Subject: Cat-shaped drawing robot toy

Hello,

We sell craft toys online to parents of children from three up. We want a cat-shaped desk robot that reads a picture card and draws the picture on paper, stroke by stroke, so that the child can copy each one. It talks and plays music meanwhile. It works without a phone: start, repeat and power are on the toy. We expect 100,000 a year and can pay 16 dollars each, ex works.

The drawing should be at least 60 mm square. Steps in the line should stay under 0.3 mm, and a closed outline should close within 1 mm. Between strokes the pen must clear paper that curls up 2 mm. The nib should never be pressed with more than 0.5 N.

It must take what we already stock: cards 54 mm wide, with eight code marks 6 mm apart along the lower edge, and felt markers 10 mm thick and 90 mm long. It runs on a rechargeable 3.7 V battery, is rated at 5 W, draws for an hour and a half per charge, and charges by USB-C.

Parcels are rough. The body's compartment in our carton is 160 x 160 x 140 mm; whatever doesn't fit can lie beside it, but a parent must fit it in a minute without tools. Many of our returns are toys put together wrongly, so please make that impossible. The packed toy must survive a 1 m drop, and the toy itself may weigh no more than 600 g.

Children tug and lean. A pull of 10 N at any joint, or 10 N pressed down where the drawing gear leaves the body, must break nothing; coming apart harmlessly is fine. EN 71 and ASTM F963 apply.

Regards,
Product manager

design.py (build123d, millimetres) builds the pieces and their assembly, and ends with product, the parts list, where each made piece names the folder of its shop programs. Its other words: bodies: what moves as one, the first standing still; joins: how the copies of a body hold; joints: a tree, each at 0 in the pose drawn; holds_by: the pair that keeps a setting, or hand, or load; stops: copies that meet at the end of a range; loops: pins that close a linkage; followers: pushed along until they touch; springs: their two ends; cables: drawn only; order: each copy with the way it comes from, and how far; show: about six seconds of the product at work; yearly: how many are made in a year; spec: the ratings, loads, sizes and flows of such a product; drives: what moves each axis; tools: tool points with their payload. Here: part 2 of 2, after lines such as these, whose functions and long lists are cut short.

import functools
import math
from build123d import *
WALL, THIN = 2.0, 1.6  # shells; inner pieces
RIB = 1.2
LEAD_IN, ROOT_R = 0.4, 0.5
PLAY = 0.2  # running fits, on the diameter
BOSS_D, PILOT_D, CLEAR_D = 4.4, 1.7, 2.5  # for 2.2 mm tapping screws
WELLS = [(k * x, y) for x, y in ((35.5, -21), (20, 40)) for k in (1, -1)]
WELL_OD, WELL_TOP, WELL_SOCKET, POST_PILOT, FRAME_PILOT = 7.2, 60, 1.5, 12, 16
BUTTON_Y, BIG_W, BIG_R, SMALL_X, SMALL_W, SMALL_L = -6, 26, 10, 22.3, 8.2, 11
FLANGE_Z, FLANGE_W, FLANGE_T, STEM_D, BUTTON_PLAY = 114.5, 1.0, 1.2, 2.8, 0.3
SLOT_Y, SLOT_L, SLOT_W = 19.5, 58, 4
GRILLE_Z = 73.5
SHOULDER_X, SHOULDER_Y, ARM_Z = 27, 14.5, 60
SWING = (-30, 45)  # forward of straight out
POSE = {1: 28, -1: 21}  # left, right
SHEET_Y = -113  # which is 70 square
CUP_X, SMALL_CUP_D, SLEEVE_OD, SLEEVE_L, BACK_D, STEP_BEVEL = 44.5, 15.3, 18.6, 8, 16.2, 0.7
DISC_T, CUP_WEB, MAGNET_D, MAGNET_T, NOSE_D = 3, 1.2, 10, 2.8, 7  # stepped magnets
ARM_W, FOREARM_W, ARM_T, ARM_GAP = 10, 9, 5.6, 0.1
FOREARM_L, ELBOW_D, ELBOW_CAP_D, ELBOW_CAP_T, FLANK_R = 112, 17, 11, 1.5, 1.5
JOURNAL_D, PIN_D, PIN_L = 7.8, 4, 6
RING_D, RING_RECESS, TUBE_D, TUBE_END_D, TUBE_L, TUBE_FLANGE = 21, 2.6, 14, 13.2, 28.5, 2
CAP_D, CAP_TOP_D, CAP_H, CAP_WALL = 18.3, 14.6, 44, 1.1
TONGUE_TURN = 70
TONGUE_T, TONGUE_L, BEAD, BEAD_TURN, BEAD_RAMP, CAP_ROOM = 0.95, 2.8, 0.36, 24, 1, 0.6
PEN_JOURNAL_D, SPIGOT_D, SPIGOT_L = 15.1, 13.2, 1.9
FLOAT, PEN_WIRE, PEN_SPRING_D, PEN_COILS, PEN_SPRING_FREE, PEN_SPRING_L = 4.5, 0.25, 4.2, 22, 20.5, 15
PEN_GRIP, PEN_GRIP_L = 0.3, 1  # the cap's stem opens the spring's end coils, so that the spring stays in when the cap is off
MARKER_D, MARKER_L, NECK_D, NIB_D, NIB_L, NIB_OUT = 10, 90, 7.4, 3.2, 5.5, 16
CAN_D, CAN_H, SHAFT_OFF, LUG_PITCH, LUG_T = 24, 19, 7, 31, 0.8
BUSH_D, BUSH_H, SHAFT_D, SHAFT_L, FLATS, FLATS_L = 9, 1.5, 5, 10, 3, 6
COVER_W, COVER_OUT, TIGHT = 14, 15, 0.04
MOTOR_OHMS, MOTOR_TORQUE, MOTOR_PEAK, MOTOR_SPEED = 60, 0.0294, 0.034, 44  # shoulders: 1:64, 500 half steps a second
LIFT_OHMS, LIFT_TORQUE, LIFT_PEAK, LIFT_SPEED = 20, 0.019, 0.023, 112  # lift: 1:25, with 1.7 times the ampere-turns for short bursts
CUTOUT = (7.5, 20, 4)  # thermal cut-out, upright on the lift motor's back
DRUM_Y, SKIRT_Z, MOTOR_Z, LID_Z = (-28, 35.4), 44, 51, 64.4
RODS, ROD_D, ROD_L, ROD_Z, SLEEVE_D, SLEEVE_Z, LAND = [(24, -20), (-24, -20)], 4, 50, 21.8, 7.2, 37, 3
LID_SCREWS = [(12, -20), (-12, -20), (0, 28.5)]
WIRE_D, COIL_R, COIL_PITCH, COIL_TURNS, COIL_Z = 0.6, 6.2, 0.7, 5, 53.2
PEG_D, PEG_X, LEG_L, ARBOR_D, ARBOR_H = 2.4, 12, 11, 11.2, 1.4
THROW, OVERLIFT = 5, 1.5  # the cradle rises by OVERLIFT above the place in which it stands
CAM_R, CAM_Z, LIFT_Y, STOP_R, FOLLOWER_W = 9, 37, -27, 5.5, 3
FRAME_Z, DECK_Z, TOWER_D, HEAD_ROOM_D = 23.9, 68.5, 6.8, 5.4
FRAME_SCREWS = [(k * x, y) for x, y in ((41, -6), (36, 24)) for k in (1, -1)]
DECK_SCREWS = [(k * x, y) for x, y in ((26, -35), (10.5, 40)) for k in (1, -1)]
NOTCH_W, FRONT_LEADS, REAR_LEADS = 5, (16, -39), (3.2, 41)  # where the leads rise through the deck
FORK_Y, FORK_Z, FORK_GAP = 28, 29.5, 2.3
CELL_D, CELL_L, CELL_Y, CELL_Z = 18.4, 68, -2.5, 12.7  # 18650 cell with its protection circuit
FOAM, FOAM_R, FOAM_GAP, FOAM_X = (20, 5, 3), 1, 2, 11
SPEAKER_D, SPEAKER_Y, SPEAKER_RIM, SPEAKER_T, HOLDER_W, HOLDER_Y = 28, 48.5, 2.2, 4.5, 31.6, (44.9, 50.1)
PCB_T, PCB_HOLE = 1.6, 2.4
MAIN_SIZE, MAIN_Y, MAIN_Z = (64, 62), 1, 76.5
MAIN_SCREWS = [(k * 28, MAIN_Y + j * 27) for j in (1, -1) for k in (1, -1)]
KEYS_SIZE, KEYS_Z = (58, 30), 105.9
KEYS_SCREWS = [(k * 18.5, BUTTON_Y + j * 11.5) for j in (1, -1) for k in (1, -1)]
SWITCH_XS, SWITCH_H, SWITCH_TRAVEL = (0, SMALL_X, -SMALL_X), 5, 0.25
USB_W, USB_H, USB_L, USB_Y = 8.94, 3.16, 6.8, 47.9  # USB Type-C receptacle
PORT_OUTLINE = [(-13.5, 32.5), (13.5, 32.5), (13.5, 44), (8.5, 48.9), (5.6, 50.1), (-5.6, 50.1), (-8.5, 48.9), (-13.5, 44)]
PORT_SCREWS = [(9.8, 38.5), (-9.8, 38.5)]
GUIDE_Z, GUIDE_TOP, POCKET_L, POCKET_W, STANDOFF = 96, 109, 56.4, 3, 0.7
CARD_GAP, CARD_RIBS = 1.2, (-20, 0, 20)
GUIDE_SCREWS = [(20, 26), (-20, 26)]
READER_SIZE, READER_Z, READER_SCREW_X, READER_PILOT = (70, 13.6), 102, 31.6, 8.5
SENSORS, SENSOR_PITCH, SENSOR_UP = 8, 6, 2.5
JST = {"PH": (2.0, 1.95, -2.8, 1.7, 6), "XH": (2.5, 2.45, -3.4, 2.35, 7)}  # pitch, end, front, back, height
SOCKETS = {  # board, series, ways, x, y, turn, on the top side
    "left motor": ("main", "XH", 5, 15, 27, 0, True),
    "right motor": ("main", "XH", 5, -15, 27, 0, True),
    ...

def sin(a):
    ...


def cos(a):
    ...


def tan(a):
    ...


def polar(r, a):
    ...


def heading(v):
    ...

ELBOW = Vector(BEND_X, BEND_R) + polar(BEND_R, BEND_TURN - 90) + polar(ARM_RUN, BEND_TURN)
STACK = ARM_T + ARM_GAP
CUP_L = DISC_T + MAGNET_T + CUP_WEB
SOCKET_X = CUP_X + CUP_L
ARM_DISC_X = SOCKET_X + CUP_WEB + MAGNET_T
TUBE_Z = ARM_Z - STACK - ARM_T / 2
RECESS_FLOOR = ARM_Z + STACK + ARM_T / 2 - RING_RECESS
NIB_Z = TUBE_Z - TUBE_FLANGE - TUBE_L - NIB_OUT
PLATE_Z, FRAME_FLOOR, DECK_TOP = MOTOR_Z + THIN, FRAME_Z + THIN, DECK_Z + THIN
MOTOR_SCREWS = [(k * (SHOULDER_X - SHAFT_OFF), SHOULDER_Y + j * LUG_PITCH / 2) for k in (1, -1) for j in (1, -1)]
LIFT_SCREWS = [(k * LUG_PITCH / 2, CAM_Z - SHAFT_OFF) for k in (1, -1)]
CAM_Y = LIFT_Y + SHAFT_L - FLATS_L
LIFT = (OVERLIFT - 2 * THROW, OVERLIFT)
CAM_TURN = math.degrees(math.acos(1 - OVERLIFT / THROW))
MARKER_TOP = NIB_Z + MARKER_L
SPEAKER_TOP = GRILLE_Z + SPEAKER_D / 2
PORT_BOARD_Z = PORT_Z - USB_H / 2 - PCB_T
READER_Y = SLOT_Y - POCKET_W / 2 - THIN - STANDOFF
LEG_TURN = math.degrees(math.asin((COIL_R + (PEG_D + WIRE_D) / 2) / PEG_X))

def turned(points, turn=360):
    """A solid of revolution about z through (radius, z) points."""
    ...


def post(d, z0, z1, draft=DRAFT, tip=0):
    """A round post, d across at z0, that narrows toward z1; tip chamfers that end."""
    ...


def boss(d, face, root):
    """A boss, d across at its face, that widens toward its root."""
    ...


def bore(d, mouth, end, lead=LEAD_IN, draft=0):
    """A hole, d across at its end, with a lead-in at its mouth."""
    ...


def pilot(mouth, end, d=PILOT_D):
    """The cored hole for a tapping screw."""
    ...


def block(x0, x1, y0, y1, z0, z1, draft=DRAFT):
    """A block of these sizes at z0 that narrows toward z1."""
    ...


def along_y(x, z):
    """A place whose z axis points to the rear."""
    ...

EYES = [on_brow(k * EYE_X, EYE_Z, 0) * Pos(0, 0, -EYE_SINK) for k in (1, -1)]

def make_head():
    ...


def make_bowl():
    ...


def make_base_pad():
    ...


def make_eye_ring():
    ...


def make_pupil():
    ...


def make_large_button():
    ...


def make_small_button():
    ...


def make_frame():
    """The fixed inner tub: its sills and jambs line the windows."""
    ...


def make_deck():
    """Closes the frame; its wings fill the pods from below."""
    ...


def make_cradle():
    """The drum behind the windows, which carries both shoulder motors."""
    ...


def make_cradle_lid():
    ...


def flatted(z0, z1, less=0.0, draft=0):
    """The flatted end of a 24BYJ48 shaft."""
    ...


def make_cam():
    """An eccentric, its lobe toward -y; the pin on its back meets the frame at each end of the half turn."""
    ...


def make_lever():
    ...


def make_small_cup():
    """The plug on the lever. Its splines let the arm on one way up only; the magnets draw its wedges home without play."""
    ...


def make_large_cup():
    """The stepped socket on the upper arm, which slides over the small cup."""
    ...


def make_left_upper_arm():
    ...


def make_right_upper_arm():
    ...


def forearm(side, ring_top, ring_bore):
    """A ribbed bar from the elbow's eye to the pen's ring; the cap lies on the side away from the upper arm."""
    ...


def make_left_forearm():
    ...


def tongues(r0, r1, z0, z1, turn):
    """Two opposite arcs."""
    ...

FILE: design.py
def beads(r, top, grow=0.0):
    """The ramped beads on the cap's tongues, whose roots are at top; grown, the room for them."""
    crest, end = top - TONGUE_L + BEAD_RAMP, top - TONGUE_L
    lower = [(r + BEAD, end - 1), (r - 0.5, end - 1)] if grow else [(r, end), (r - 0.5, end)]
    section = [(r - 0.5, crest + BEAD_RAMP), (r, crest + BEAD_RAMP), (r + BEAD, crest), *lower]
    return [Rot(0, 0, a - (BEAD_TURN + grow) / 2) * turned(section, BEAD_TURN + grow) for a in (45, 225)]


def make_right_forearm():
    floor, r = ARM_T / 2 - RING_RECESS, CAP_D / 2 + 0.05
    with BuildPart() as arm:
        add(forearm(-1, ARM_T / 2, MARKER_D + PLAY))
        with Locations((FOREARM_L, 0)):
            # socket for the pen tube, under the lip that is the marker's upper guide
            add(bore(SPIGOT_D + 0.04, -ARM_T / 2, SPIGOT_L + 0.1 - ARM_T / 2, 0.3), mode=Mode.SUBTRACT)
            add(bore(CAP_D + CAP_ROOM, ARM_T / 2, floor, 0.1), mode=Mode.SUBTRACT)
            add(post(MARKER_D + 0.9, floor, floor - 0.3, 45), mode=Mode.SUBTRACT)
            add(tongues(CAP_D / 2 - TONGUE_T - BEAD - 0.04, r, -ARM_T / 2, floor, TONGUE_TURN + 3), mode=Mode.SUBTRACT)
            add(beads(r, floor + 0.1, 6), mode=Mode.SUBTRACT)
    return arm.part


def make_elbow_cap():
    with BuildPart() as cap:
        add(post(ELBOW_CAP_D, 0, ELBOW_CAP_T, 1, 0.2))
        add(post(PIN_D, 0, -PIN_L, 0, LEAD_IN))
        add(post(PIN_D - 2.2, -PIN_L, 0, 0), mode=Mode.SUBTRACT)
    return cap.part


def make_pen_tube():
    """z = 0 is the top of the flange."""
    end, shoulder = -TUBE_FLANGE - TUBE_L, 2 * STACK
    seat, top = end + 1.5, shoulder + SPIGOT_L
    with BuildPart() as tube:
        add(post(RING_D, 0, -TUBE_FLANGE, 1, 0.3))
        add(turned([(0, end), (TUBE_END_D / 2, end), (TUBE_D / 2, -TUBE_FLANGE), (0, -TUBE_FLANGE)]))
        fillet(tube.faces().sort_by(Axis.Z)[0].edges(), 1.3)
        # journal, ARM_GAP longer than the left ring; its shoulder seats on the right ring, in which the spigot is cemented
        add(boss(PEN_JOURNAL_D, shoulder, 0))
        add(post(SPIGOT_D, shoulder, top, 0, 0.3))
        # seat and lower guide for a 10 mm marker
        add(boss(MARKER_D + PLAY, seat, top), mode=Mode.SUBTRACT)
        add(post(NECK_D + 2 * PLAY, end, seat, 0), mode=Mode.SUBTRACT)
    return tube.part


def make_pen_cap():
    r, top_r, top = CAP_D / 2, CAP_TOP_D / 2, RING_RECESS + CAP_H
    with BuildPart() as cap:
        with BuildSketch(Plane.XZ) as section:
            with BuildLine():
                Polyline((top_r, top - 1.4), (r, RING_RECESS), (r, 0), (r - CAP_WALL, 0), (top_r - CAP_WALL, top - 2.6), (0, top - THIN), (0, top))
                TangentArc((0, top), (top_r, top - 1.4), tangent=(1, 0))
            make_face()
            fillet(section.vertices().sort_by_distance((top_r, top - 1.4))[0], 1.2)
        revolve(axis=Axis.Z)
        # the mouth springs oval as the beads on its tongues snap into the ring
        add(tongues(r - TONGUE_T, r, -TONGUE_L, 0, TONGUE_TURN))
        add(beads(r, 0))
        # a finned stem grips the spring's end coils, guides the rest and ends the marker's float
        seat, tip, coil = MARKER_TOP + PEN_SPRING_L - RECESS_FLOOR, MARKER_TOP + FLOAT - RECESS_FLOOR, PEN_SPRING_D / 2 - PEN_WIRE
        grip, neck = coil + PEN_GRIP / 2, seat - PEN_GRIP_L
        with BuildPart():
            with PolarLocations(0, 2, angular_range=180):
                add(block(-5, 5, -0.58, 0.58, top - 1, tip))
            add(turned([(0, tip), (coil - 0.9, tip), (coil - 0.4, tip + 1), (coil - 0.25, neck - 1), (grip, neck), (grip, seat), (coil + 0.8, seat), (coil + 0.8, top - 1), (0, top - 1)]), mode=Mode.INTERSECT)
    return cap.part


def make_pen_spring():
    with BuildPart() as spring:
        with BuildSketch():
            Circle(PEN_SPRING_D / 2)
            Circle(PEN_SPRING_D / 2 - PEN_WIRE, mode=Mode.SUBTRACT)
        extrude(amount=PEN_SPRING_L)
    return spring.part


def spring_wrap(side):
    """Degrees of wire in a shoulder spring as it sits."""
    return 360 * COIL_TURNS + LEG_TURN + POSE[side]


def spring_coil(side):
    return Helix(COIL_PITCH, COIL_PITCH * spring_wrap(side) / 360, COIL_R, lefthand=side > 0).rotate(Axis.Z, 90)


def shoulder_spring(side):
    """Wound about z from its tail, which lies toward the middle of the robot."""
    coil = spring_coil(side)
    with BuildPart() as spring:
        with BuildLine() as wire:
            tail = Line(coil @ 0 - Vector(side * LEG_L, 0), coil @ 0)
            add(coil)
            Line(coil @ 1, coil @ 1 + polar(LEG_L, heading(coil % 1)))
        with BuildSketch(Plane(tail @ 0, z_dir=tail % 0)):
            Circle(WIRE_D / 2)
        sweep(path=wire.wire())
    return spring.part


def make_left_spring():
    return shoulder_spring(1)


def make_right_spring():
    return shoulder_spring(-1)


def card_pocket():
    return block(-POCKET_L / 2, POCKET_L / 2, SLOT_Y - POCKET_W / 2, SLOT_Y + POCKET_W / 2, GUIDE_TOP, GUIDE_Z + THIN)


def make_card_guide():
    """A pocket for a card 54 mm wide, with a window for the reader's sensors."""
    x, rear = POCKET_L / 2, SLOT_Y + POCKET_W / 2
    with BuildPart() as guide:
        add(block(-x - THIN, x + THIN, READER_Y, rear + THIN, GUIDE_Z, GUIDE_TOP))
        for k in (1, -1):
            r, c = BOSS_D / 2, k * READER_SCREW_X
            with BuildPart():
                add(block(c - r - 0.1, c + r + 0.1, READER_Y - 1, READER_Y + READER_PILOT + 1.1, GUIDE_Z, READER_Z + r))
                add(block(-40, 40, READER_Y - 2, READER_Y, GUIDE_Z, GUIDE_TOP, 0), mode=Mode.SUBTRACT)
            add(along_y(c, READER_Z) * pilot(READER_Y, READER_Y + READER_PILOT), mode=Mode.SUBTRACT)
            add(block(c - 1.1, c + 1.1, READER_Y + RIB, READER_Y + READER_PILOT - 0.2, GUIDE_Z, READER_Z - r, 1), mode=Mode.SUBTRACT)
        add(block(-x, x, READER_Y - 1, READER_Y + STANDOFF, GUIDE_Z, GUIDE_TOP, 0), mode=Mode.SUBTRACT)
        with BuildSketch(Plane.XY.offset(GUIDE_Z)):
            with Locations([(sx, sy - 1.5) for sx, sy in GUIDE_SCREWS]):
                SlotOverall(9, 6, rotation=90)
            with Locations(GUIDE_SCREWS):
                Circle(CLEAR_D / 2, mode=Mode.SUBTRACT)
        extrude(amount=THIN)
        add(card_pocket(), mode=Mode.SUBTRACT)
        # ramped ribs hold the card within reach of the sensors
        near = SLOT_Y - POCKET_W / 2 + CARD_GAP
        for x in CARD_RIBS:
            with BuildPart():
                add(block(x - 0.6, x + 0.6, near, rear + 0.6, GUIDE_Z + THIN, GUIDE_TOP))
                split(bisect_by=Plane((0, rear, GUIDE_TOP - 0.3), z_dir=(0, 2, -1)), keep=Keep.TOP)
        half = SENSORS * SENSOR_PITCH / 2 + 1
        add(block(-half, half, READER_Y, near - 0.5, GUIDE_Z + THIN, GUIDE_TOP - THIN, 0), mode=Mode.SUBTRACT)
    return guide.part


def make_foam_pad():
    with BuildPart() as pad:
        with BuildSketch():
            RectangleRounded(*FOAM[:2], FOAM_R)
        extrude(amount=FOAM[2])
    return pad.part


def rectangle(size):
    return [(k * size[0] / 2, j * size[1] / 2) for k, j in ((-1, -1), (1, -1), (1, 1), (-1, 1))]


BOARDS = {  # outline, screw holes and place of each board
    "main": ([(x, y + MAIN_Y) for x, y in rectangle(MAIN_SIZE)], MAIN_SCREWS, Pos(0, 0, MAIN_Z)),
    "keys": (rectangle(KEYS_SIZE), [(x, y - BUTTON_Y) for x, y in KEYS_SCREWS], Pos(0, BUTTON_Y, KEYS_Z)),
    "port": (PORT_OUTLINE, PORT_SCREWS, Pos(0, 0, PORT_BOARD_Z)),
    "reader": (rectangle(READER_SIZE), [(READER_SCREW_X, 0), (-READER_SCREW_X, 0)], Plane((0, READER_Y - PCB_T, READER_Z), (-1, 0, 0), (0, 1, 0)).location),
}


def bare_board(name):
    outline, holes, _ = BOARDS[name]
    with BuildPart() as board:
        with BuildSketch():
            Polygon(*outline, align=None)
            with Locations(holes):
                Circle(PCB_HOLE / 2, mode=Mode.SUBTRACT)
        extrude(amount=PCB_T)
    return board.part


def make_main_board():
    return bare_board("main")


def make_button_board():
    return bare_board("keys")


def make_port_board():
    return bare_board("port")


def make_reader_board():
    return bare_board("reader")


# Bought parts


def make_stepper():
    """24BYJ48; the origin is on the shaft, in the mounting face."""
    with BuildPart() as case:
        with Locations((-SHAFT_OFF, 0)):
            add(post(CAN_D, 0, -CAN_H, 0, 0.6))
            add(block(-COVER_OUT, -8, -COVER_W / 2, COVER_W / 2, -CAN_H + 2, -1, 0))
        with BuildSketch(), Locations((-SHAFT_OFF, 0)):
            SlotCenterToCenter(LUG_PITCH, 6, rotation=90)
            with Locations((0, LUG_PITCH / 2), (0, -LUG_PITCH / 2)):
                Circle(1.5, mode=Mode.SUBTRACT)
        extrude(amount=-LUG_T)
        add(post(BUSH_D, 0, BUSH_H, 0, 0.3))
        add(post(SHAFT_D + 0.06, -3, BUSH_H, 0), mode=Mode.SUBTRACT)
    return case.part


def make_stepper_shaft():
    with BuildPart() as shaft:
        add(post(SHAFT_D, -3, SHAFT_L - FLATS_L, 0))
        add(flatted(SHAFT_L - FLATS_L, SHAFT_L))
        chamfer(shaft.faces().sort_by(Axis.Z)[-1].edges(), 0.3)
    return shaft.part


def make_thermal_cutout():
    """Its face at z = 0 lies on the motor's back."""
    with BuildPart() as cutout:
        with BuildSketch():
            RectangleRounded(*CUTOUT[:2], 1)
        extrude(amount=-CUTOUT[2])
    return cutout.part


def make_screw(d, length):
    """Pan-head tapping screw with a cross recess."""
    head, high = 0.95 * d, 0.83 * d
    with BuildPart() as screw:
        add(turned([(0, -length), (0.1 * d, -length), (d / 2, 0.8 * d - length), (d / 2, 0), (head, 0), (head, 0.48 * d), (0.64 * d, high), (0, high)]))
        with PolarLocations(0, 2, angular_range=180):
            add(block(-d / 2, d / 2, -0.12 * d, 0.12 * d, 0.4 * d, high, 0), mode=Mode.SUBTRACT)
    return screw.part


def chamfered_rod(d, length, edge):
    with BuildPart() as rod:
        Cylinder(d / 2, length, align=(Align.CENTER, Align.CENTER, Align.MIN))
        chamfer(rod.edges().filter_by(GeomType.CIRCLE), edge)
    return rod.part


def make_magnet():
    """Its nose stands in the lip of a cup."""
    with BuildPart() as magnet:
        add(chamfered_rod(MAGNET_D, MAGNET_T, 0.15))
        add(post(NOSE_D, MAGNET_T, MAGNET_T + CUP_WEB, 0, 0.15))
    return magnet.part


def make_speaker():
    """The cone faces +z from z = 0."""
    r = SPEAKER_D / 2
    with BuildPart() as speaker:
        add(turned([(0, -0.6), (4, -1.2), (r - 2, -0.4), (r - 2, 0), (r, 0), (r, -SPEAKER_RIM), (7.5, -SPEAKER_RIM), (7.5, -SPEAKER_T), (0, -SPEAKER_T)]))
    return speaker.part


def make_marker():
    """The barrel; z = 0 is the point of its nib."""
    shoulder = NIB_OUT + 1.5
    with BuildPart() as barrel:
        add(turned([(0, NIB_L), (2.2, NIB_L), (2.4, NIB_L + 6), (NECK_D / 2, NIB_L + 8), (NECK_D / 2, shoulder), (MARKER_D / 2, shoulder), (MARKER_D / 2, MARKER_L - 4), (3.8, MARKER_L - 4), (3.8, MARKER_L), (0, MARKER_L)]))
        add(post(NIB_D, NIB_L, NIB_L + 5, 0), mode=Mode.SUBTRACT)
    return barrel.part


def make_nib():
    with BuildPart() as nib:
        with BuildSketch(Plane.XZ):
            with BuildLine():
                Polyline((0.3, 0), (0, 0), (0, NIB_L + 5), (NIB_D / 2, NIB_L + 5), (NIB_D / 2, NIB_L - 1))
                TangentArc((NIB_D / 2, NIB_L - 1), (0.3, 0), tangent=(0, -1))
            make_face()
        revolve(axis=Axis.Z)
    return nib.part


def make_switch():
    with BuildPart() as body:
        add(block(-3, 3, -3, 3, 0, 3.5, 0))
        add(post(3.6, 2, 3.5, 0), mode=Mode.SUBTRACT)
    return body.part


def make_switch_plunger():
    with BuildPart() as plunger:
        add(post(3.5, 2 + SWITCH_TRAVEL, SWITCH_H, 0, 0.2))
    return plunger.part


def make_usb_socket():
    """USB Type-C receptacle, its mouth toward +y."""
    with BuildPart() as socket:
        with BuildSketch(Plane.XZ), Locations((0, USB_H / 2)):
            RectangleRounded(USB_W, USB_H, 1.4)
        extrude(amount=USB_L / 2, both=True)
        with BuildSketch(Plane.XZ.offset(-USB_L / 2)), Locations((0, USB_H / 2)):
            RectangleRounded(8.34, 2.56, 1.2)
            Rectangle(6.69, 0.7, mode=Mode.SUBTRACT)
        extrude(amount=6.2, mode=Mode.SUBTRACT)
    return socket.part


def plug_body(series, ways, top, over=0.0):
    """The keyed body of a JST plug."""
    pitch, end, front, back, _ = JST[series]
    x = (ways - 1) * pitch / 2 + end - 0.5 + over / 2
    return block(-x, x, front + 0.5, back - 0.5, 1.5, top, 0) + block(-x + 1.5, x - 1.5, back - 0.5, back, 2.5, top, 0)


def make_socket(series, ways):
    pitch, end, front, back, high = JST[series]
    x = (ways - 1) * pitch / 2 + end
    with BuildPart() as socket:
        add(block(-x, x, front, back, 0, high, 0))
        add(plug_body(series, ways, high), mode=Mode.SUBTRACT)
    return socket.part


def make_plug(series, ways):
    pitch, end, front, back, high = JST[series]
    x = (ways - 1) * pitch / 2 + end
    with BuildPart() as plug:
        add(plug_body(series, ways, high, TIGHT))
        add(block(-x, x, front + 0.5, back, high, high + 2, 0))
    return plug.part


# Places
def shoulder(side):
    return Pos(side * SHOULDER_X, SHOULDER_Y, ARM_Z) * Rot(0, 0, 90 - side * (90 + POSE[side]))


def socket_place(name):
    board, _, _, x, y, turn, on_top = SOCKETS[name]
    return BOARDS[board][2] * Pos(x, y, PCB_T * on_top) * Rot(0, 0, turn) * Rot(0, 0 if on_top else 180, 0)


def sockets_of(series, ways):
    return [n for n, s in SOCKETS.items() if s[1:3] == (series, ways)]


SIDES = (1, -1)
ELBOWS = {k: (shoulder(k) * Pos(ELBOW.X, -k * ELBOW.Y)).position for k in SIDES}
SPAN = ELBOWS[1] - ELBOWS[-1]
PEN = (ELBOWS[1] + ELBOWS[-1]) / 2 + polar(math.sqrt(FOREARM_L**2 - SPAN.length**2 / 4), heading(SPAN) - 90)
FOREARMS = {k: Pos(ELBOWS[k]) * Pos(0, 0, -k * STACK) * Rot(0, 0, heading(PEN - ELBOWS[k])) for k in SIDES}
AT_PEN = Pos(PEN.X, PEN.Y) * Rot(0, 0, heading(PEN - ELBOWS[-1]))
OUTWARD, INWARD, UNDER = Plane.YZ.location, Plane.YZ.location * Rot(0, 180, 0), Rot(180, 0, 0)
IN_LEVER, IN_ARM = Pos(CUP_X + DISC_T, 0) * OUTWARD, Pos(ARM_DISC_X, 0) * INWARD
LIFT_MOTOR = along_y(0, CAM_Z) * Pos(0, 0, LIFT_Y)
SCREWS = {  # by what they hold
    "port": [Pos(x, y, PORT_BOARD_Z + PCB_T) for x, y in PORT_SCREWS],
    "frame": [Pos(x, y, FRAME_FLOOR) for x, y in FRAME_SCREWS],
    "lid": [Pos(x, y, LID_Z + THIN) for x, y in LID_SCREWS],
    "deck": [Pos(x, y, DECK_TOP) for x, y in DECK_SCREWS],
    "main": [Pos(x, y, MAIN_Z + PCB_T) for x, y in MAIN_SCREWS],
    "keys": [Pos(x, y, KEYS_Z) * UNDER for x, y in KEYS_SCREWS],
    "reader": [along_y(k * READER_SCREW_X, READER_Z) * Pos(0, 0, READER_Y - PCB_T) * UNDER for k in SIDES],
    "guide": [Pos(x, y, GUIDE_Z) * UNDER for x, y in GUIDE_SCREWS],
    "case": [Pos(x, y, WELL_TOP - THIN) * UNDER for x, y in WELLS],
}
PADS = [  # over the cell, over the speaker, at the cell's ends
    *(Pos(k * FOAM_X, CELL_Y, FRAME_Z - FOAM[2]) for k in SIDES),
    Pos(0, HOLDER_Y[0] + FOAM[1] / 2, SPEAKER_TOP + FOAM_GAP - FOAM[2]),
    *(Pos(k * (CELL_L / 2 + FOAM_GAP), CELL_Y, CELL_Z) * Rot(0, 0, 90 + 90 * k) * OUTWARD for k in SIDES),
]

if __name__ == "__main__":
    eye_ring, pupil, small_button, lever = make_eye_ring(), make_pupil(), make_small_button(), make_lever()
    large_cup, small_cup, elbow_cap = make_large_cup(), make_small_cup(), make_elbow_cap()
    stepper, shaft, switch, plunger = make_stepper(), make_stepper_shaft(), make_switch(), make_switch_plunger()
    magnet, south_magnet, rod = make_magnet(), make_magnet(), chamfered_rod(ROD_D, ROD_L, 0.4)
    screw, motor_screw, foam_pad = make_screw(2.2, 9.5), make_screw(2.6, 8), make_foam_pad()
    kinds = {s[1:3] for s in SOCKETS.values()}
    socket, plug = {k: make_socket(*k) for k in kinds}, {k: make_plug(*k) for k in kinds}
    assembly = Compound(children=[
        make_bowl(),  # Bowl-1
        make_head(),  # Head-1
        make_base_pad(),  # Base pad-1
        *[place * eye_ring for place in EYES],  # Eye ring
        *[place * pupil for place in EYES],  # Pupil
        Pos(0, BUTTON_Y, FLANGE_Z) * make_large_button(),  # Large button-1
        *[Pos(k * SMALL_X, BUTTON_Y, FLANGE_Z) * Rot(0, 0, 90 - 90 * k) * small_button for k in SIDES],  # Small button
        make_frame(),  # Frame-1
        make_deck(),  # Deck-1
        make_cradle(),  # Cradle-1
        make_cradle_lid(),  # Cradle lid-1
        *[Pos(x, y, ROD_Z) * rod for x, y in RODS],  # Guide rod
        *[Pos(k * SHOULDER_X, SHOULDER_Y, MOTOR_Z) * Rot(0, 0, 90 - 90 * k) * stepper for k in SIDES],  # Stepper
        LIFT_MOTOR * Rot(0, 0, -90) * make_stepper(),  # Lift stepper-1
        LIFT_MOTOR * Pos(0, SHAFT_OFF, -CAN_H) * make_thermal_cutout(),  # Thermal cutout-1
        *[shoulder(k) * Pos(0, 0, MOTOR_Z - ARM_Z) * shaft for k in SIDES],  # Stepper shaft
        LIFT_MOTOR * Rot(0, 0, CAM_TURN) * make_stepper_shaft(),  # Lift stepper shaft-1
        LIFT_MOTOR * Rot(0, 0, CAM_TURN) * Pos(0, 0, SHAFT_L - FLATS_L) * make_cam(),  # Cam-1
        Pos(SHOULDER_X, SHOULDER_Y, COIL_Z) * make_left_spring(),  # Left spring-1
        Pos(-SHOULDER_X, SHOULDER_Y, COIL_Z) * make_right_spring(),  # Right spring-1
        *[shoulder(k) * lever for k in SIDES],  # Lever
        *[shoulder(k) * Pos(SOCKET_X + CUP_L, 0) * INWARD * large_cup for k in SIDES],  # Large cup
        *[shoulder(k) * Pos(CUP_X, 0) * OUTWARD * small_cup for k in SIDES],  # Small cup
        shoulder(1) * IN_LEVER * magnet,  # Magnet-1
        shoulder(-1) * IN_ARM * magnet,  # Magnet-2
        shoulder(1) * IN_ARM * south_magnet,  # South magnet-1
        shoulder(-1) * IN_LEVER * south_magnet,  # South magnet-2
        shoulder(1) * make_left_upper_arm(),  # Left upper arm-1
        shoulder(-1) * make_right_upper_arm(),  # Right upper arm-1
        FOREARMS[1] * make_left_forearm(),  # Left forearm-1
        FOREARMS[-1] * make_right_forearm(),  # Right forearm-1
        *[FOREARMS[k] * Rot(90 + 90 * k, 0, 0) * Pos(0, 0, ARM_T / 2 - ELBOW_CAP_T) * elbow_cap for k in SIDES],  # Elbow cap
        AT_PEN * Pos(0, 0, TUBE_Z) * make_pen_tube(),  # Pen tube-1
        AT_PEN * Pos(0, 0, RECESS_FLOOR) * make_pen_cap(),  # Pen cap-1
        AT_PEN * Pos(0, 0, MARKER_TOP) * make_pen_spring(),  # Pen spring-1
        AT_PEN * Pos(0, 0, NIB_Z) * make_marker(),  # Marker-1
        AT_PEN * Pos(0, 0, NIB_Z) * make_nib(),  # Marker nib-1
        make_card_guide(),  # Card guide-1
        Pos(-CELL_L / 2, CELL_Y, CELL_Z) * OUTWARD * chamfered_rod(CELL_D, CELL_L, 0.4),  # Cell-1
        *[place * foam_pad for place in PADS],  # Foam pad
        along_y(0, GRILLE_Z) * Pos(0, 0, SPEAKER_Y) * make_speaker(),  # Speaker-1
        BOARDS["main"][2] * make_main_board(),  # Main board-1
        BOARDS["keys"][2] * make_button_board(),  # Button board-1
        BOARDS["port"][2] * make_port_board(),  # Port board-1
        BOARDS["reader"][2] * make_reader_board(),  # Reader board-1
        *[Pos(x, BUTTON_Y, KEYS_Z + PCB_T) * switch for x in SWITCH_XS],  # Switch
        *[Pos(x, BUTTON_Y, KEYS_Z + PCB_T) * plunger for x in SWITCH_XS],  # Switch plunger
        Pos(0, USB_Y, PORT_BOARD_Z + PCB_T) * make_usb_socket(),  # USB socket-1
        *[socket_place(n) * socket["XH", 5] for n in sockets_of("XH", 5)],  # XH5 socket
        *[socket_place(n) * plug["XH", 5] for n in sockets_of("XH", 5)],  # XH5 plug
        *[socket_place(n) * socket["PH", 2] for n in sockets_of("PH", 2)],  # PH2 socket
        *[socket_place(n) * plug["PH", 2] for n in sockets_of("PH", 2)],  # PH2 plug
        *[socket_place(n) * socket["PH", 3] for n in sockets_of("PH", 3)],  # PH3 socket
        *[socket_place(n) * plug["PH", 3] for n in sockets_of("PH", 3)],  # PH3 plug
        *[socket_place(n) * socket["PH", 4] for n in sockets_of("PH", 4)],  # PH4 socket
        *[socket_place(n) * plug["PH", 4] for n in sockets_of("PH", 4)],  # PH4 plug
        *[socket_place(n) * socket["PH", 10] for n in sockets_of("PH", 10)],  # PH10 socket
        *[socket_place(n) * plug["PH", 10] for n in sockets_of("PH", 10)],  # PH10 plug
        *[Pos(x, y, MOTOR_Z - LUG_T) * UNDER * motor_screw for x, y in MOTOR_SCREWS],  # Motor screw
        *[along_y(x, z) * Pos(0, 0, LIFT_Y - LUG_T) * UNDER * motor_screw for x, z in LIFT_SCREWS],  # Motor screw
        *[place * screw for places in SCREWS.values() for place in places],  # Screw
    ])


def copies(name, *numbers):
    return [f"{name}-{n}" for n in numbers or (1,)]


def screws(what):
    """The screws that hold a piece."""
    names = [key for key, places in SCREWS.items() for _ in places]
    return [f"Screw-{n + 1}" for n, key in enumerate(names) if key == what]


def connector(name, half):
    series, ways = SOCKETS[name][1:3]
    return f"{series}{ways} {half}-{sockets_of(series, ways).index(name) + 1}"


def on_board(board, half):
    return [connector(n, half) for n, s in SOCKETS.items() if s[0] == board]


def plug_top(name):
    series = SOCKETS[name][1]
    return (socket_place(name) * Pos(0, -0.4, JST[series][4] + 2)).position


def lead(d, colours, corners, moving=0):
    """A bundle of wires, one of each colour, along straight runs with round bends; its first corners ride on the cradle."""
    points = [Vector(c) for c in corners]
    ways = [(b - a).normalized() for a, b in zip(points, points[1:])]
    body = lambda n: "cradle" if n < moving else "body"
    r = 0.52 * d / sin(180 / len(colours))
    wires = []
    for k, colour in enumerate(colours):
        aside = Plane((0, 0, 0), z_dir=ways[0]).from_local_coords(polar(r, 360 * k / len(colours)))
        through = [[body(0), points[0] + aside, ways[0]]]
        for n, (before, after) in enumerate(zip(ways, ways[1:]), 1):
            turn = before.get_angle(after)
            back = (3.4 * d + r) * tan(turn / 2)
            through.append([body(n), points[n] - before * back + aside, before])
            aside = aside.rotate(Axis((0, 0, 0), before.cross(after)), turn)
            through.append([body(n), points[n] + after * back + aside, after])
        wires.append({"d": d, "finish": f"{colour} plastic", "through": [*through, ["body", points[-1] + aside, ways[-1]]]})
    return wires


def above(name, z):
    """The last two corners of a lead that comes down into its plug."""
    p = plug_top(name)
    return [(p.X, p.Y, z), p]


def shoulder_lead(k):
    """From the motor through a loop that rolls with the lift, then through its fork and up the duct."""
    z, name, x, y = MOTOR_Z - 5, "left motor" if k > 0 else "right motor", k * REAR_LEADS[0], REAR_LEADS[1]
    start = [(k * (SHOULDER_X - SHAFT_OFF - COVER_OUT), SHOULDER_Y, z), (k * 1.3, SHOULDER_Y, z), (k * 1.3, -2, z)]
    return lead(0.8, MOTOR_WIRES, [*start, (x, -2, FORK_Z), (x, y, FORK_Z), (x, y, 93), *above(name, 93)], 3)


def front_rise(k, name):
    """The last corners of a lead that rises beside the lift motor to its plug."""
    x, y = k * FRONT_LEADS[0], FRONT_LEADS[1]
    return [(x, y, 22), (x, y, 93), *above(name, 93)]


def leg_tips(side):
    """Where a shoulder spring's tail and its leg end."""
    tail = Vector(side * (SHOULDER_X - LEG_L), SHOULDER_Y + COIL_R, COIL_Z)
    tip = polar(COIL_R, side * (90 - LEG_TURN)) + polar(LEG_L, -side * LEG_TURN)
    return tail, (shoulder(side) * Pos(tip.X, tip.Y, COIL_Z + COIL_PITCH * spring_wrap(side) / 360 - ARM_Z)).position


def moulded(finish, material="ABS"):
    return {"material": material, "finish": finish}


def put(names, way, travel):
    return {"put": [names] if isinstance(names, str) else names, "from": list(way), "travel": travel}


PINK, PURPLE = "#ff5c93 plastic", "#b77ae0 plastic"
UP, DOWN, FRONT = (0, 0, 1), (0, 0, -1), (0, -1, 0)
NAMES = {1: "left", -1: "right"}
NUMBER = {1: 1, -1: 2}
OUT = {k: polar(1, 90 - k * (90 + POSE[k])) for k in SIDES}
BUTTONS = {"draw": "Large button-1", "repeat": "Small button-1", "power": "Small button-2"}

BOARD_NAMES = {"main": "Main board-1", "keys": "Button board-1", "port": "Port board-1", "reader": "Reader board-1"}
STEPPER = f"24BYJ48 geared stepper motor 5 V {MOTOR_OHMS} ohm 1:64"
LIFT_STEPPER = f"24BYJ48 geared stepper motor 5 V {LIFT_OHMS} ohm 1:25"
SWITCH = "tactile switch 6 x 6 x 5, 3.5 N, 12 V 50 mA"
MAGNET = f"stepped neodymium magnet N35 {MAGNET_D}/{NOSE_D} x {MAGNET_T + CUP_WEB:g}"
# In lever and in arm. Unlike poles meet in each coupling; an arm on the wrong lever meets a like pole and is pushed off.
MAGNETS = {1: ("Magnet-1", "South magnet-1"), -1: ("South magnet-2", "Magnet-2")}
HEAD_PLUGS = [connector(n, "plug") for n in ("keys in", "reader in")]
MOTOR_WIRES = ("blue", "#f0a0b4", "yellow", "orange", "red")
PEN_UP, PEN_DOWN = -35, 75  # cam angles
PEN_TOUCH = math.degrees(math.acos(cos(CAM_TURN) - NIB_Z / THROW)) - CAM_TURN
PEN_PRESS = THROW * (cos(CAM_TURN) - cos(CAM_TURN + PEN_DOWN)) - NIB_Z  # how far the paper lifts the marker
MARKER = "felt marker 10 x 90"
MADE = {
    **{n: moulded(PINK) for n in ("Bowl", "Head", "Lever", "Left upper arm", "Right upper arm", "Left forearm", "Right forearm", "Elbow cap", "Pen tube", "Pen cap")},
    **{n: moulded(PURPLE) for n in ("Large button", "Small button", "Frame", "Deck", "Cradle", "Cradle lid", "Large cup", "Small cup")},
    "Eye ring": moulded("#f3dcc0 plastic"),
    "Pupil": moulded("#1d161c plastic"),
    "Card guide": moulded("black plastic"),
    "Cam": moulded("white plastic", "acetal (POM)"),
    "Base pad": {"material": "rubber", "finish": "#9b9794 rubber"},
    "Foam pad": {"material": "foam", "finish": "black foam"},
    **{n: {"material": "stainless spring steel 301", "finish": "stainless steel"} for n in ("Left spring", "Right spring")},
    "Pen spring": {"material": "stainless steel 304", "finish": "stainless steel"},
    **{n[:-2]: {"material": "FR4", "finish": "#1c6b35 plastic"} for n in BOARD_NAMES.values()},  # green solder mask
}


def arm_steps(k):
    """An arm with its half of the coupling and its elbow, built aside and set on its lever."""
    n, name, side = NUMBER[k], f"{NAMES[k]} arm", NAMES[k].capitalize()
    coupling = [{"put": copies("Large cup", n)}, put(MAGNETS[k][1], OUT[k], 12), put(f"{side} upper arm-1", OUT[k], 12)]
    elbow = [put(copy, (0, 0, -k), 15) for copy in (f"{side} forearm-1", f"Elbow cap-{n}")]
    return [{"group": name, "steps": coupling + elbow}, put(f"@{name}", OUT[k], 20)]


def lever_group(k):
    n = NUMBER[k]
    return {"group": f"{NAMES[k]} lever", "steps": [{"put": copies("Small cup", n)}, put(MAGNETS[k][0], -OUT[k], 12), put(copies("Lever", n), -OUT[k], 12)]}


def pen_at(x, y):
    """The shoulders' angles that bring the pen over a point of the sheet."""
    angles = {}
    for k in SIDES:
        reach = Vector(k * x - SHOULDER_X, SHOULDER_Y - SHEET_Y - y)
        opening = math.degrees(math.acos((ELBOW.length**2 + reach.length**2 - FOREARM_L**2) / (2 * ELBOW.length * reach.length)))
        angles[f"{NAMES[k]} shoulder"] = round(heading(reach) - opening - heading(ELBOW) - POSE[k], 1)
    return angles


def stroke(points):
    """Go to the first point, lower the pen, draw through the rest, and lift it."""
    first, *rest = [{"move": pen_at(*p), "seconds": 0.55} for p in points]
    cam = lambda start, end, floated: {"move": {"lift cam": end, "marker": floated}, "seconds": round(abs(end - start) / LIFT_SPEED + 0.01, 2), "steady": True}
    return [first, cam(0, PEN_TOUCH, 0), cam(PEN_TOUCH, PEN_DOWN, PEN_PRESS), *rest, cam(PEN_DOWN, PEN_TOUCH, 0), cam(PEN_TOUCH, PEN_UP, 0)]


product = {
    "name": "Cat-shaped drawing robot",
    "yearly": 100000,
    "pieces": {
        **{name: {"folder": name.lower().replace(" ", "_"), **piece} for name, piece in MADE.items()},
        "Stepper": {"bought": STEPPER, "material": "steel", "finish": "zinc steel", "grams": 38},
        "Stepper shaft": {"bought": STEPPER, "material": "brass", "finish": "brass", "grams": 2},
        "Lift stepper": {"bought": LIFT_STEPPER, "material": "steel", "finish": "zinc steel", "grams": 38},
        "Lift stepper shaft": {"bought": LIFT_STEPPER, "material": "brass", "finish": "brass", "grams": 2},
        "Thermal cutout": {"bought": "bimetal thermal cut-out 20 x 7.5 x 4, normally closed, opens at 70 C, with leads", "material": "PA6", "finish": "white plastic", "grams": 1},
        "Guide rod": {"bought": f"ISO2338 {ROD_D}x{ROD_L}"},
        "Magnet": {"bought": f"{MAGNET}, north pole on the nose, marked red", "material": "steel", "finish": "nickel steel", "grams": 2},
        "South magnet": {"bought": f"{MAGNET}, south pole on the nose", "material": "steel", "finish": "nickel steel", "grams": 2},
        "Cell": {"bought": "lithium-ion cell 18650 3.7 V 2400 mAh with protection circuit, thermistor and lead", "material": "steel", "finish": "blue plastic", "grams": 46},
        "Speaker": {"bought": "speaker 28 mm 8 ohm 1 W", "material": "steel", "finish": "black plastic", "grams": 6},
        "Marker": {"bought": MARKER, "material": "PP", "finish": "white plastic", "grams": 4.9},
        "Marker nib": {"bought": MARKER, "material": "PP", "finish": "black plastic", "grams": 0.1},
        "Switch": {"bought": SWITCH, "material": "PA6", "finish": "black plastic", "grams": 0.25},
        "Switch plunger": {"bought": SWITCH, "material": "PA6", "finish": "black plastic", "grams": 0.05},
        "USB socket": {"bought": "USB Type-C socket, 6 pins, 5 V 3 A", "material": "stainless steel", "finish": "stainless steel", "grams": 0.6},
        **{f"{s}{n} {half}": {"bought": f"JST {s} {n}-way {half}, 2 A", "material": "PA6", "finish": "white plastic", "grams": round(0.12 * n, 2)} for _, s, n, *_ in SOCKETS.values() for half in ("socket", "plug")},
        "Screw": {"bought": "TAPPING 2.2x9.5"},
        "Motor screw": {"bought": "TAPPING 2.6x8"},
    },
    "bodies": {
        "body": ["Bowl-1"],
        "cam": ["Cam-1", "Lift stepper shaft-1"],
        "cradle": ["Cradle-1", "Cradle lid-1", *copies("Stepper", 1, 2), *copies("Motor screw", 1, 2, 3, 4), *screws("lid"), "Left spring-1", "Right spring-1"],
        **{f"{NAMES[k]} arm": [*(f"{p}-{n}" for p in ("Stepper shaft", "Lever", "Large cup", "Small cup", "Elbow cap")), *MAGNETS[k], f"{NAMES[k].capitalize()} upper arm-1"] for k, n in NUMBER.items()},
        "left forearm": ["Left forearm-1"],
        "right forearm": ["Right forearm-1", "Pen tube-1", "Pen cap-1", "Pen spring-1"],
        "marker": ["Marker-1", "Marker nib-1"],
        # a button lies loose on its plunger, and rises through its free play without it
        **{f"{name} button": [key, f"Switch plunger-{n}"] for n, (name, key) in enumerate(BUTTONS.items(), 1)},
    },
    "joins": [
        ["Base pad-1", "Bowl-1", "glue"],
        *[[f"Foam pad-{n}", on, "glue"] for n, on in enumerate(("Frame-1", "Frame-1", "Head-1", "Bowl-1", "Bowl-1"), 1)],
        ["Cam-1", "Lift stepper shaft-1", "press"],
        ["Thermal cutout-1", "Lift stepper-1", "glue"],
        ["Pen tube-1", "Right forearm-1", "glue"],
        ["Pen cap-1", "Right forearm-1", "snap"],
        ["Pen spring-1", "Pen cap-1", "press"],
        ["USB socket-1", "Port board-1", "solder"],
        *[[f"Switch-{n}", "Button board-1", "solder"] for n in (1, 2, 3)],
        *[[connector(n, "socket"), BOARD_NAMES[s[0]], "solder"] for n, s in SOCKETS.items()],
        *[[connector(n, "plug"), connector(n, "socket"), "press"] for n in SOCKETS],
        *[join for k, n in NUMBER.items() for join in (
            [f"Eye ring-{n}", "Head-1", "glue"],
            [f"Pupil-{n}", "Head-1", "glue"],
            [f"Guide rod-{n}", "Frame-1", "press"],
            [f"Lever-{n}", f"Stepper shaft-{n}", "press"],
            [f"Small cup-{n}", f"Lever-{n}", "glue"],
            [MAGNETS[k][1], MAGNETS[k][0], "magnet"],
            [f"Large cup-{n}", f"{NAMES[k].capitalize()} upper arm-1", "glue"],
            [f"Elbow cap-{n}", f"{NAMES[k].capitalize()} upper arm-1", "glue"],
        )],
    ],
    "joints": [
        {"name": "lift cam", "type": "hinge", "on": "body", "moves": "cam", "at": [0, CAM_Y, CAM_Z], "axis": [0, 1, 0], "range": [-CAM_TURN, 180 - CAM_TURN]},
        {"name": "lift", "type": "slide", "on": "body", "moves": "cradle", "at": [0, RODS[0][1], MOTOR_Z], "axis": [0, 0, 1], "range": list(LIFT)},
        # with the forearms on, the controller keeps the shoulders from going back together, and homes them forward
        *[{"name": f"{NAMES[k]} shoulder", "type": "hinge", "on": "cradle", "moves": f"{NAMES[k]} arm", "at": shoulder(k).position, "axis": [0, 0, -k], "range": [a - POSE[k] for a in SWING]} for k in SIDES],
        # the elbows are greased and have no stops; the loop sets their angles
        *[{"name": f"{NAMES[k]} elbow", "type": "hinge", "on": f"{NAMES[k]} arm", "moves": f"{NAMES[k]} forearm", "at": ELBOWS[k], "axis": [0, 0, k]} for k in SIDES],
        {"name": "marker", "type": "slide", "on": "right forearm", "moves": "marker", "at": PEN, "axis": [0, 0, 1], "range": [0, FLOAT]},
        *[{"name": f"{name} button", "type": "slide", "on": "body", "moves": f"{name} button", "at": [x, BUTTON_Y, FLANGE_Z], "axis": [0, 0, -1], "range": [-BUTTON_PLAY, SWITCH_TRAVEL], "holds_by": [f"Switch plunger-{n}", f"Switch-{n}"]} for n, (name, x) in enumerate(zip(BUTTONS, SWITCH_XS), 1)],
    ],
    "loops": [{"between": ["left forearm", "right forearm"], "at": PEN, "axis": [0, 0, 1]}],
    "followers": [{"joint": "lift", "between": ["Cradle-1", "Cam-1"], "toward": -1}],
    "stops": [
        {"joint": "marker", "at": 0, "between": ["Marker-1", "Pen tube-1"]},
        {"joint": "marker", "at": FLOAT, "between": ["Marker-1", "Pen cap-1"]},
        *[stop for n, (name, key) in enumerate(BUTTONS.items(), 1) for stop in (
            {"joint": f"{name} button", "at": -BUTTON_PLAY, "between": [key, "Head-1"]},
            {"joint": f"{name} button", "at": SWITCH_TRAVEL, "between": [f"Switch plunger-{n}", f"Switch-{n}"]},
        )],
    ],
    "springs": [
        *[{"copy": f"{NAMES[k].capitalize()} spring-1", "from": ["cradle", leg_tips(k)[0]], "to": [f"{NAMES[k]} arm", leg_tips(k)[1]]} for k in SIDES],
        {"copy": "Pen spring-1", "from": ["right forearm", [PEN.X, PEN.Y, MARKER_TOP + PEN_SPRING_L]], "to": ["marker", [PEN.X, PEN.Y, MARKER_TOP]]},
    ],
    "drives": [
        *[{"joint": f"{NAMES[k]} shoulder", "by": [f"Stepper-{n}", f"Stepper shaft-{n}"], "rated": MOTOR_TORQUE, "peak": MOTOR_PEAK, "speed": MOTOR_SPEED, "brake": False} for k, n in NUMBER.items()],
        {"joint": "lift cam", "by": ["Lift stepper-1", "Lift stepper shaft-1"], "rated": LIFT_TORQUE, "peak": LIFT_PEAK, "speed": LIFT_SPEED, "brake": False},
    ],
    "tools": [{"on": "Pen tube-1", "at": [PEN.X, PEN.Y, NIB_Z], "payload_kg": 0.005}],
    # Rails: VBUS 5 V 1 A from the USB-C socket feeds the charger through a 1.5 A resettable fuse; VBAT 3.7 V 1.3 A from the protected
    #   cell feeds the amplifier and both converters through a 2 A one; VMOT 6 V 0.52 A from the boost converter feeds the coils;
    #   +3V3 0.1 A feeds the logic and the reader.
    # Left and right stepper (85 mA a coil) and lift stepper (250 mA a coil), at 5 V after the driver's drop with two coils on: one ULN2003
    #   each, by a five-wire lead and an XH plug. Shoulders and lift run in turn; whichever rests is off and held by its gearing.
    #   The thermal cut-out breaks the lift motor's red wire, which feeds all its coils.
    # Speaker: PAM8302 amplifier, by a two-wire lead. Cell and its thermistor: charger, by a three-wire lead.
    # Three buttons: controller inputs, by a four-wire lead. Eight card sensors: analogue inputs, by a ten-wire lead.
    # Port and charge light: charger, by a four-wire lead. A long press on the power button shuts the boost converter and coils off.
    # The wires fan out to their own contacts at each plug
    "cables": [
        *shoulder_lead(1),
        *shoulder_lead(-1),
        *lead(0.8, MOTOR_WIRES, [(0, LIFT_Y - 5, CAM_Z - SHAFT_OFF - COVER_OUT), (0, LIFT_Y - 5, 9), (FRONT_LEADS[0], LIFT_Y - 5, 9), *front_rise(1, "lift motor")]),
        # the lift motor's red wire runs to the cut-out and back before it joins the lead
        *lead(0.8, ("red", "red"), [
            (0, LIFT_Y - CAN_H - CUTOUT[2] / 2, CAM_Z - SHAFT_OFF - CUTOUT[1] / 2),
            (0, LIFT_Y - CAN_H - CUTOUT[2] / 2, CAM_Z - SHAFT_OFF - COVER_OUT + 1.5),
            (0, LIFT_Y - CAN_H + 2, CAM_Z - SHAFT_OFF - COVER_OUT + 1.5),
        ]),
        *lead(1.2, ("red", "black", "white"), [(-26, CELL_Y - CELL_D / 2, CELL_Z), (-26, -19, CELL_Z), (-FRONT_LEADS[0], -28, CELL_Z), *front_rise(-1, "cell")]),
        *lead(1, ("red", "white", "black", "black"), [plug_top("port out"), (0, 36.1, 31), (0, REAR_LEADS[1], 38), (0, REAR_LEADS[1], 91), *above("port in", 91)]),
        *lead(1, ("red", "black"), [(-10, SPEAKER_Y - SPEAKER_RIM, 80), (-10, 38, 80), (-23, 33, 91.5), *above("speaker", 91.5)]),
        # the head's two leads are 200 long and lie in loops over the main board, so that the head can lie open beside the body
        *lead(0.8, ("white", "yellow", "green", "black"), [plug_top("keys out"), (0, -16.9, 90), (-19, -14, 90), (-19, 20, 90), (40, 20, 90), (43, -10, 92), (22, -19, 97), *above("keys in", 97)]),
        *lead(0.7, ("red", *["grey"] * SENSORS, "black"), [plug_top("reader out"), (0, -9, READER_Z - 3.6), (36, -7, 98), (36, 10, 93), (-43, 10, 93), (-43, -12, 95), (-27, -12, 95), *above("reader in", 95)]),
    ],
    "order": [
        {"put": ["Bowl-1"]},
        {"group": "port", "steps": [{"put": ["Port board-1"]}, put(["USB socket-1", *on_board("port", "socket")], UP, 10)]},
        {"put": ["@port"], "path": [[0, -3, 0], [0, 0, 60]]},
        put(screws("port"), UP, 60),
        put(copies("Foam pad", 4, 5), UP, 60),
        put("Cell-1", UP, 60),
        {"group": "lift motor", "steps": [{"put": ["Lift stepper-1", "Lift stepper shaft-1"]}, put("Cam-1", (0, 1, 0), 12), put("Thermal cutout-1", FRONT, 12)]},
        {"group": "frame", "steps": [{"put": ["Frame-1"]}, put(copies("Foam pad", 1, 2), DOWN, 10), put(copies("Guide rod", 1, 2), UP, 50), put("@lift motor", UP, 60), put(copies("Motor screw", 5, 6), FRONT, 40)]},
        # the frame's bay is open round the cell's lead, and the port is plugged through its floor
        put("@frame", UP, 60),
        put(screws("frame"), UP, 50),
        put(on_board("port", "plug"), UP, 50),
        *[lever_group(k) for k in SIDES],
        {"group": "cradle", "steps": [
            {"put": ["Cradle-1"]},
            *[put([f"Stepper-{n}", f"Stepper shaft-{n}"], DOWN, 25) for n in (1, 2)],
            put(copies("Motor screw", 1, 2, 3, 4), DOWN, 30),
            # each spring goes slack onto its arbor; once the lever is on, its tail is swept round until it drops behind the catch
            put(["Left spring-1", "Right spring-1"], UP, 20),
            *[put(f"@{NAMES[k]} lever", UP, 20) for k in SIDES],
            put("Cradle lid-1", UP, 10),
            put(screws("lid"), UP, 10),
        ]},
        {"group": "main board", "steps": [{"put": ["Main board-1"]}, put(on_board("main", "socket"), UP, 10)]},
        # the shoulder leads are laid in their forks; all leads hang over the rim while the deck's notches come down on them
        put("@cradle", UP, 50),
        put("Deck-1", UP, 35),
        put(screws("deck"), UP, 20),
        put("Speaker-1", UP, 25),
        put("@main board", UP, 20),
        put(screws("main"), UP, 20),
        put([plug for plug in on_board("main", "plug") if plug not in HEAD_PLUGS], UP, 15),
        {"group": "button board", "steps": [{"put": ["Button board-1"]}, *[put([f"Switch-{n}", f"Switch plunger-{n}"], UP, 10) for n in (1, 2, 3)], put(on_board("keys", "socket"), DOWN, 10)]},
        {"group": "reader board", "steps": [{"put": ["Reader board-1"]}, put(on_board("reader", "socket"), FRONT, 10)]},
        {"group": "reader", "steps": [{"put": ["Card guide-1"]}, put("@reader board", FRONT, 10), put(screws("reader"), FRONT, 15), put(on_board("reader", "plug"), FRONT, 15)]},
        {"group": "head", "steps": [
            {"put": ["Head-1"]},
            *[put(f"{piece}-{n}", place.z_axis.direction, 10) for n, place in enumerate(EYES, 1) for piece in ("Pupil", "Eye ring")],
            put("Foam pad-3", DOWN, 45),
            put(list(BUTTONS.values()), DOWN, 75),
            put("@button board", DOWN, 65),
            put(screws("keys"), DOWN, 60),
            put(on_board("keys", "plug"), DOWN, 55),
            put("@reader", DOWN, 60),
            put(screws("guide"), DOWN, 55),
        ]},
        put(HEAD_PLUGS, UP, 15),
        put("@head", UP, 45),
        put(screws("case"), DOWN, 75),
        put("Base pad-1", DOWN, 10),
        *[step for k in SIDES for step in arm_steps(k)],
        put("Pen tube-1", DOWN, 25),
        put(["Marker-1", "Marker nib-1"], UP, 70),
        {"group": "pen cap", "steps": [{"put": ["Pen cap-1"]}, put("Pen spring-1", DOWN, 50)]},
        put("@pen cap", UP, 35),
    ],
    "show": [
        {"move": {"draw button": SWITCH_TRAVEL}, "seconds": 0.2},
        {"move": {"draw button": 0}, "seconds": 0.2},
        # a cat's head
        *stroke([(-20, -17), (-20, 9), (-8, -1), (8, -1), (20, 9), (20, -17), (10, -31), (-10, -31), (-20, -17)]),
        {"move": {"left shoulder": 0, "right shoulder": 0, "lift cam": 0}, "seconds": 1.1},
    ],
    "spec": {"grams": 519, "size": [None, None, 125], "volts": 3.7, "watts": 5},
}
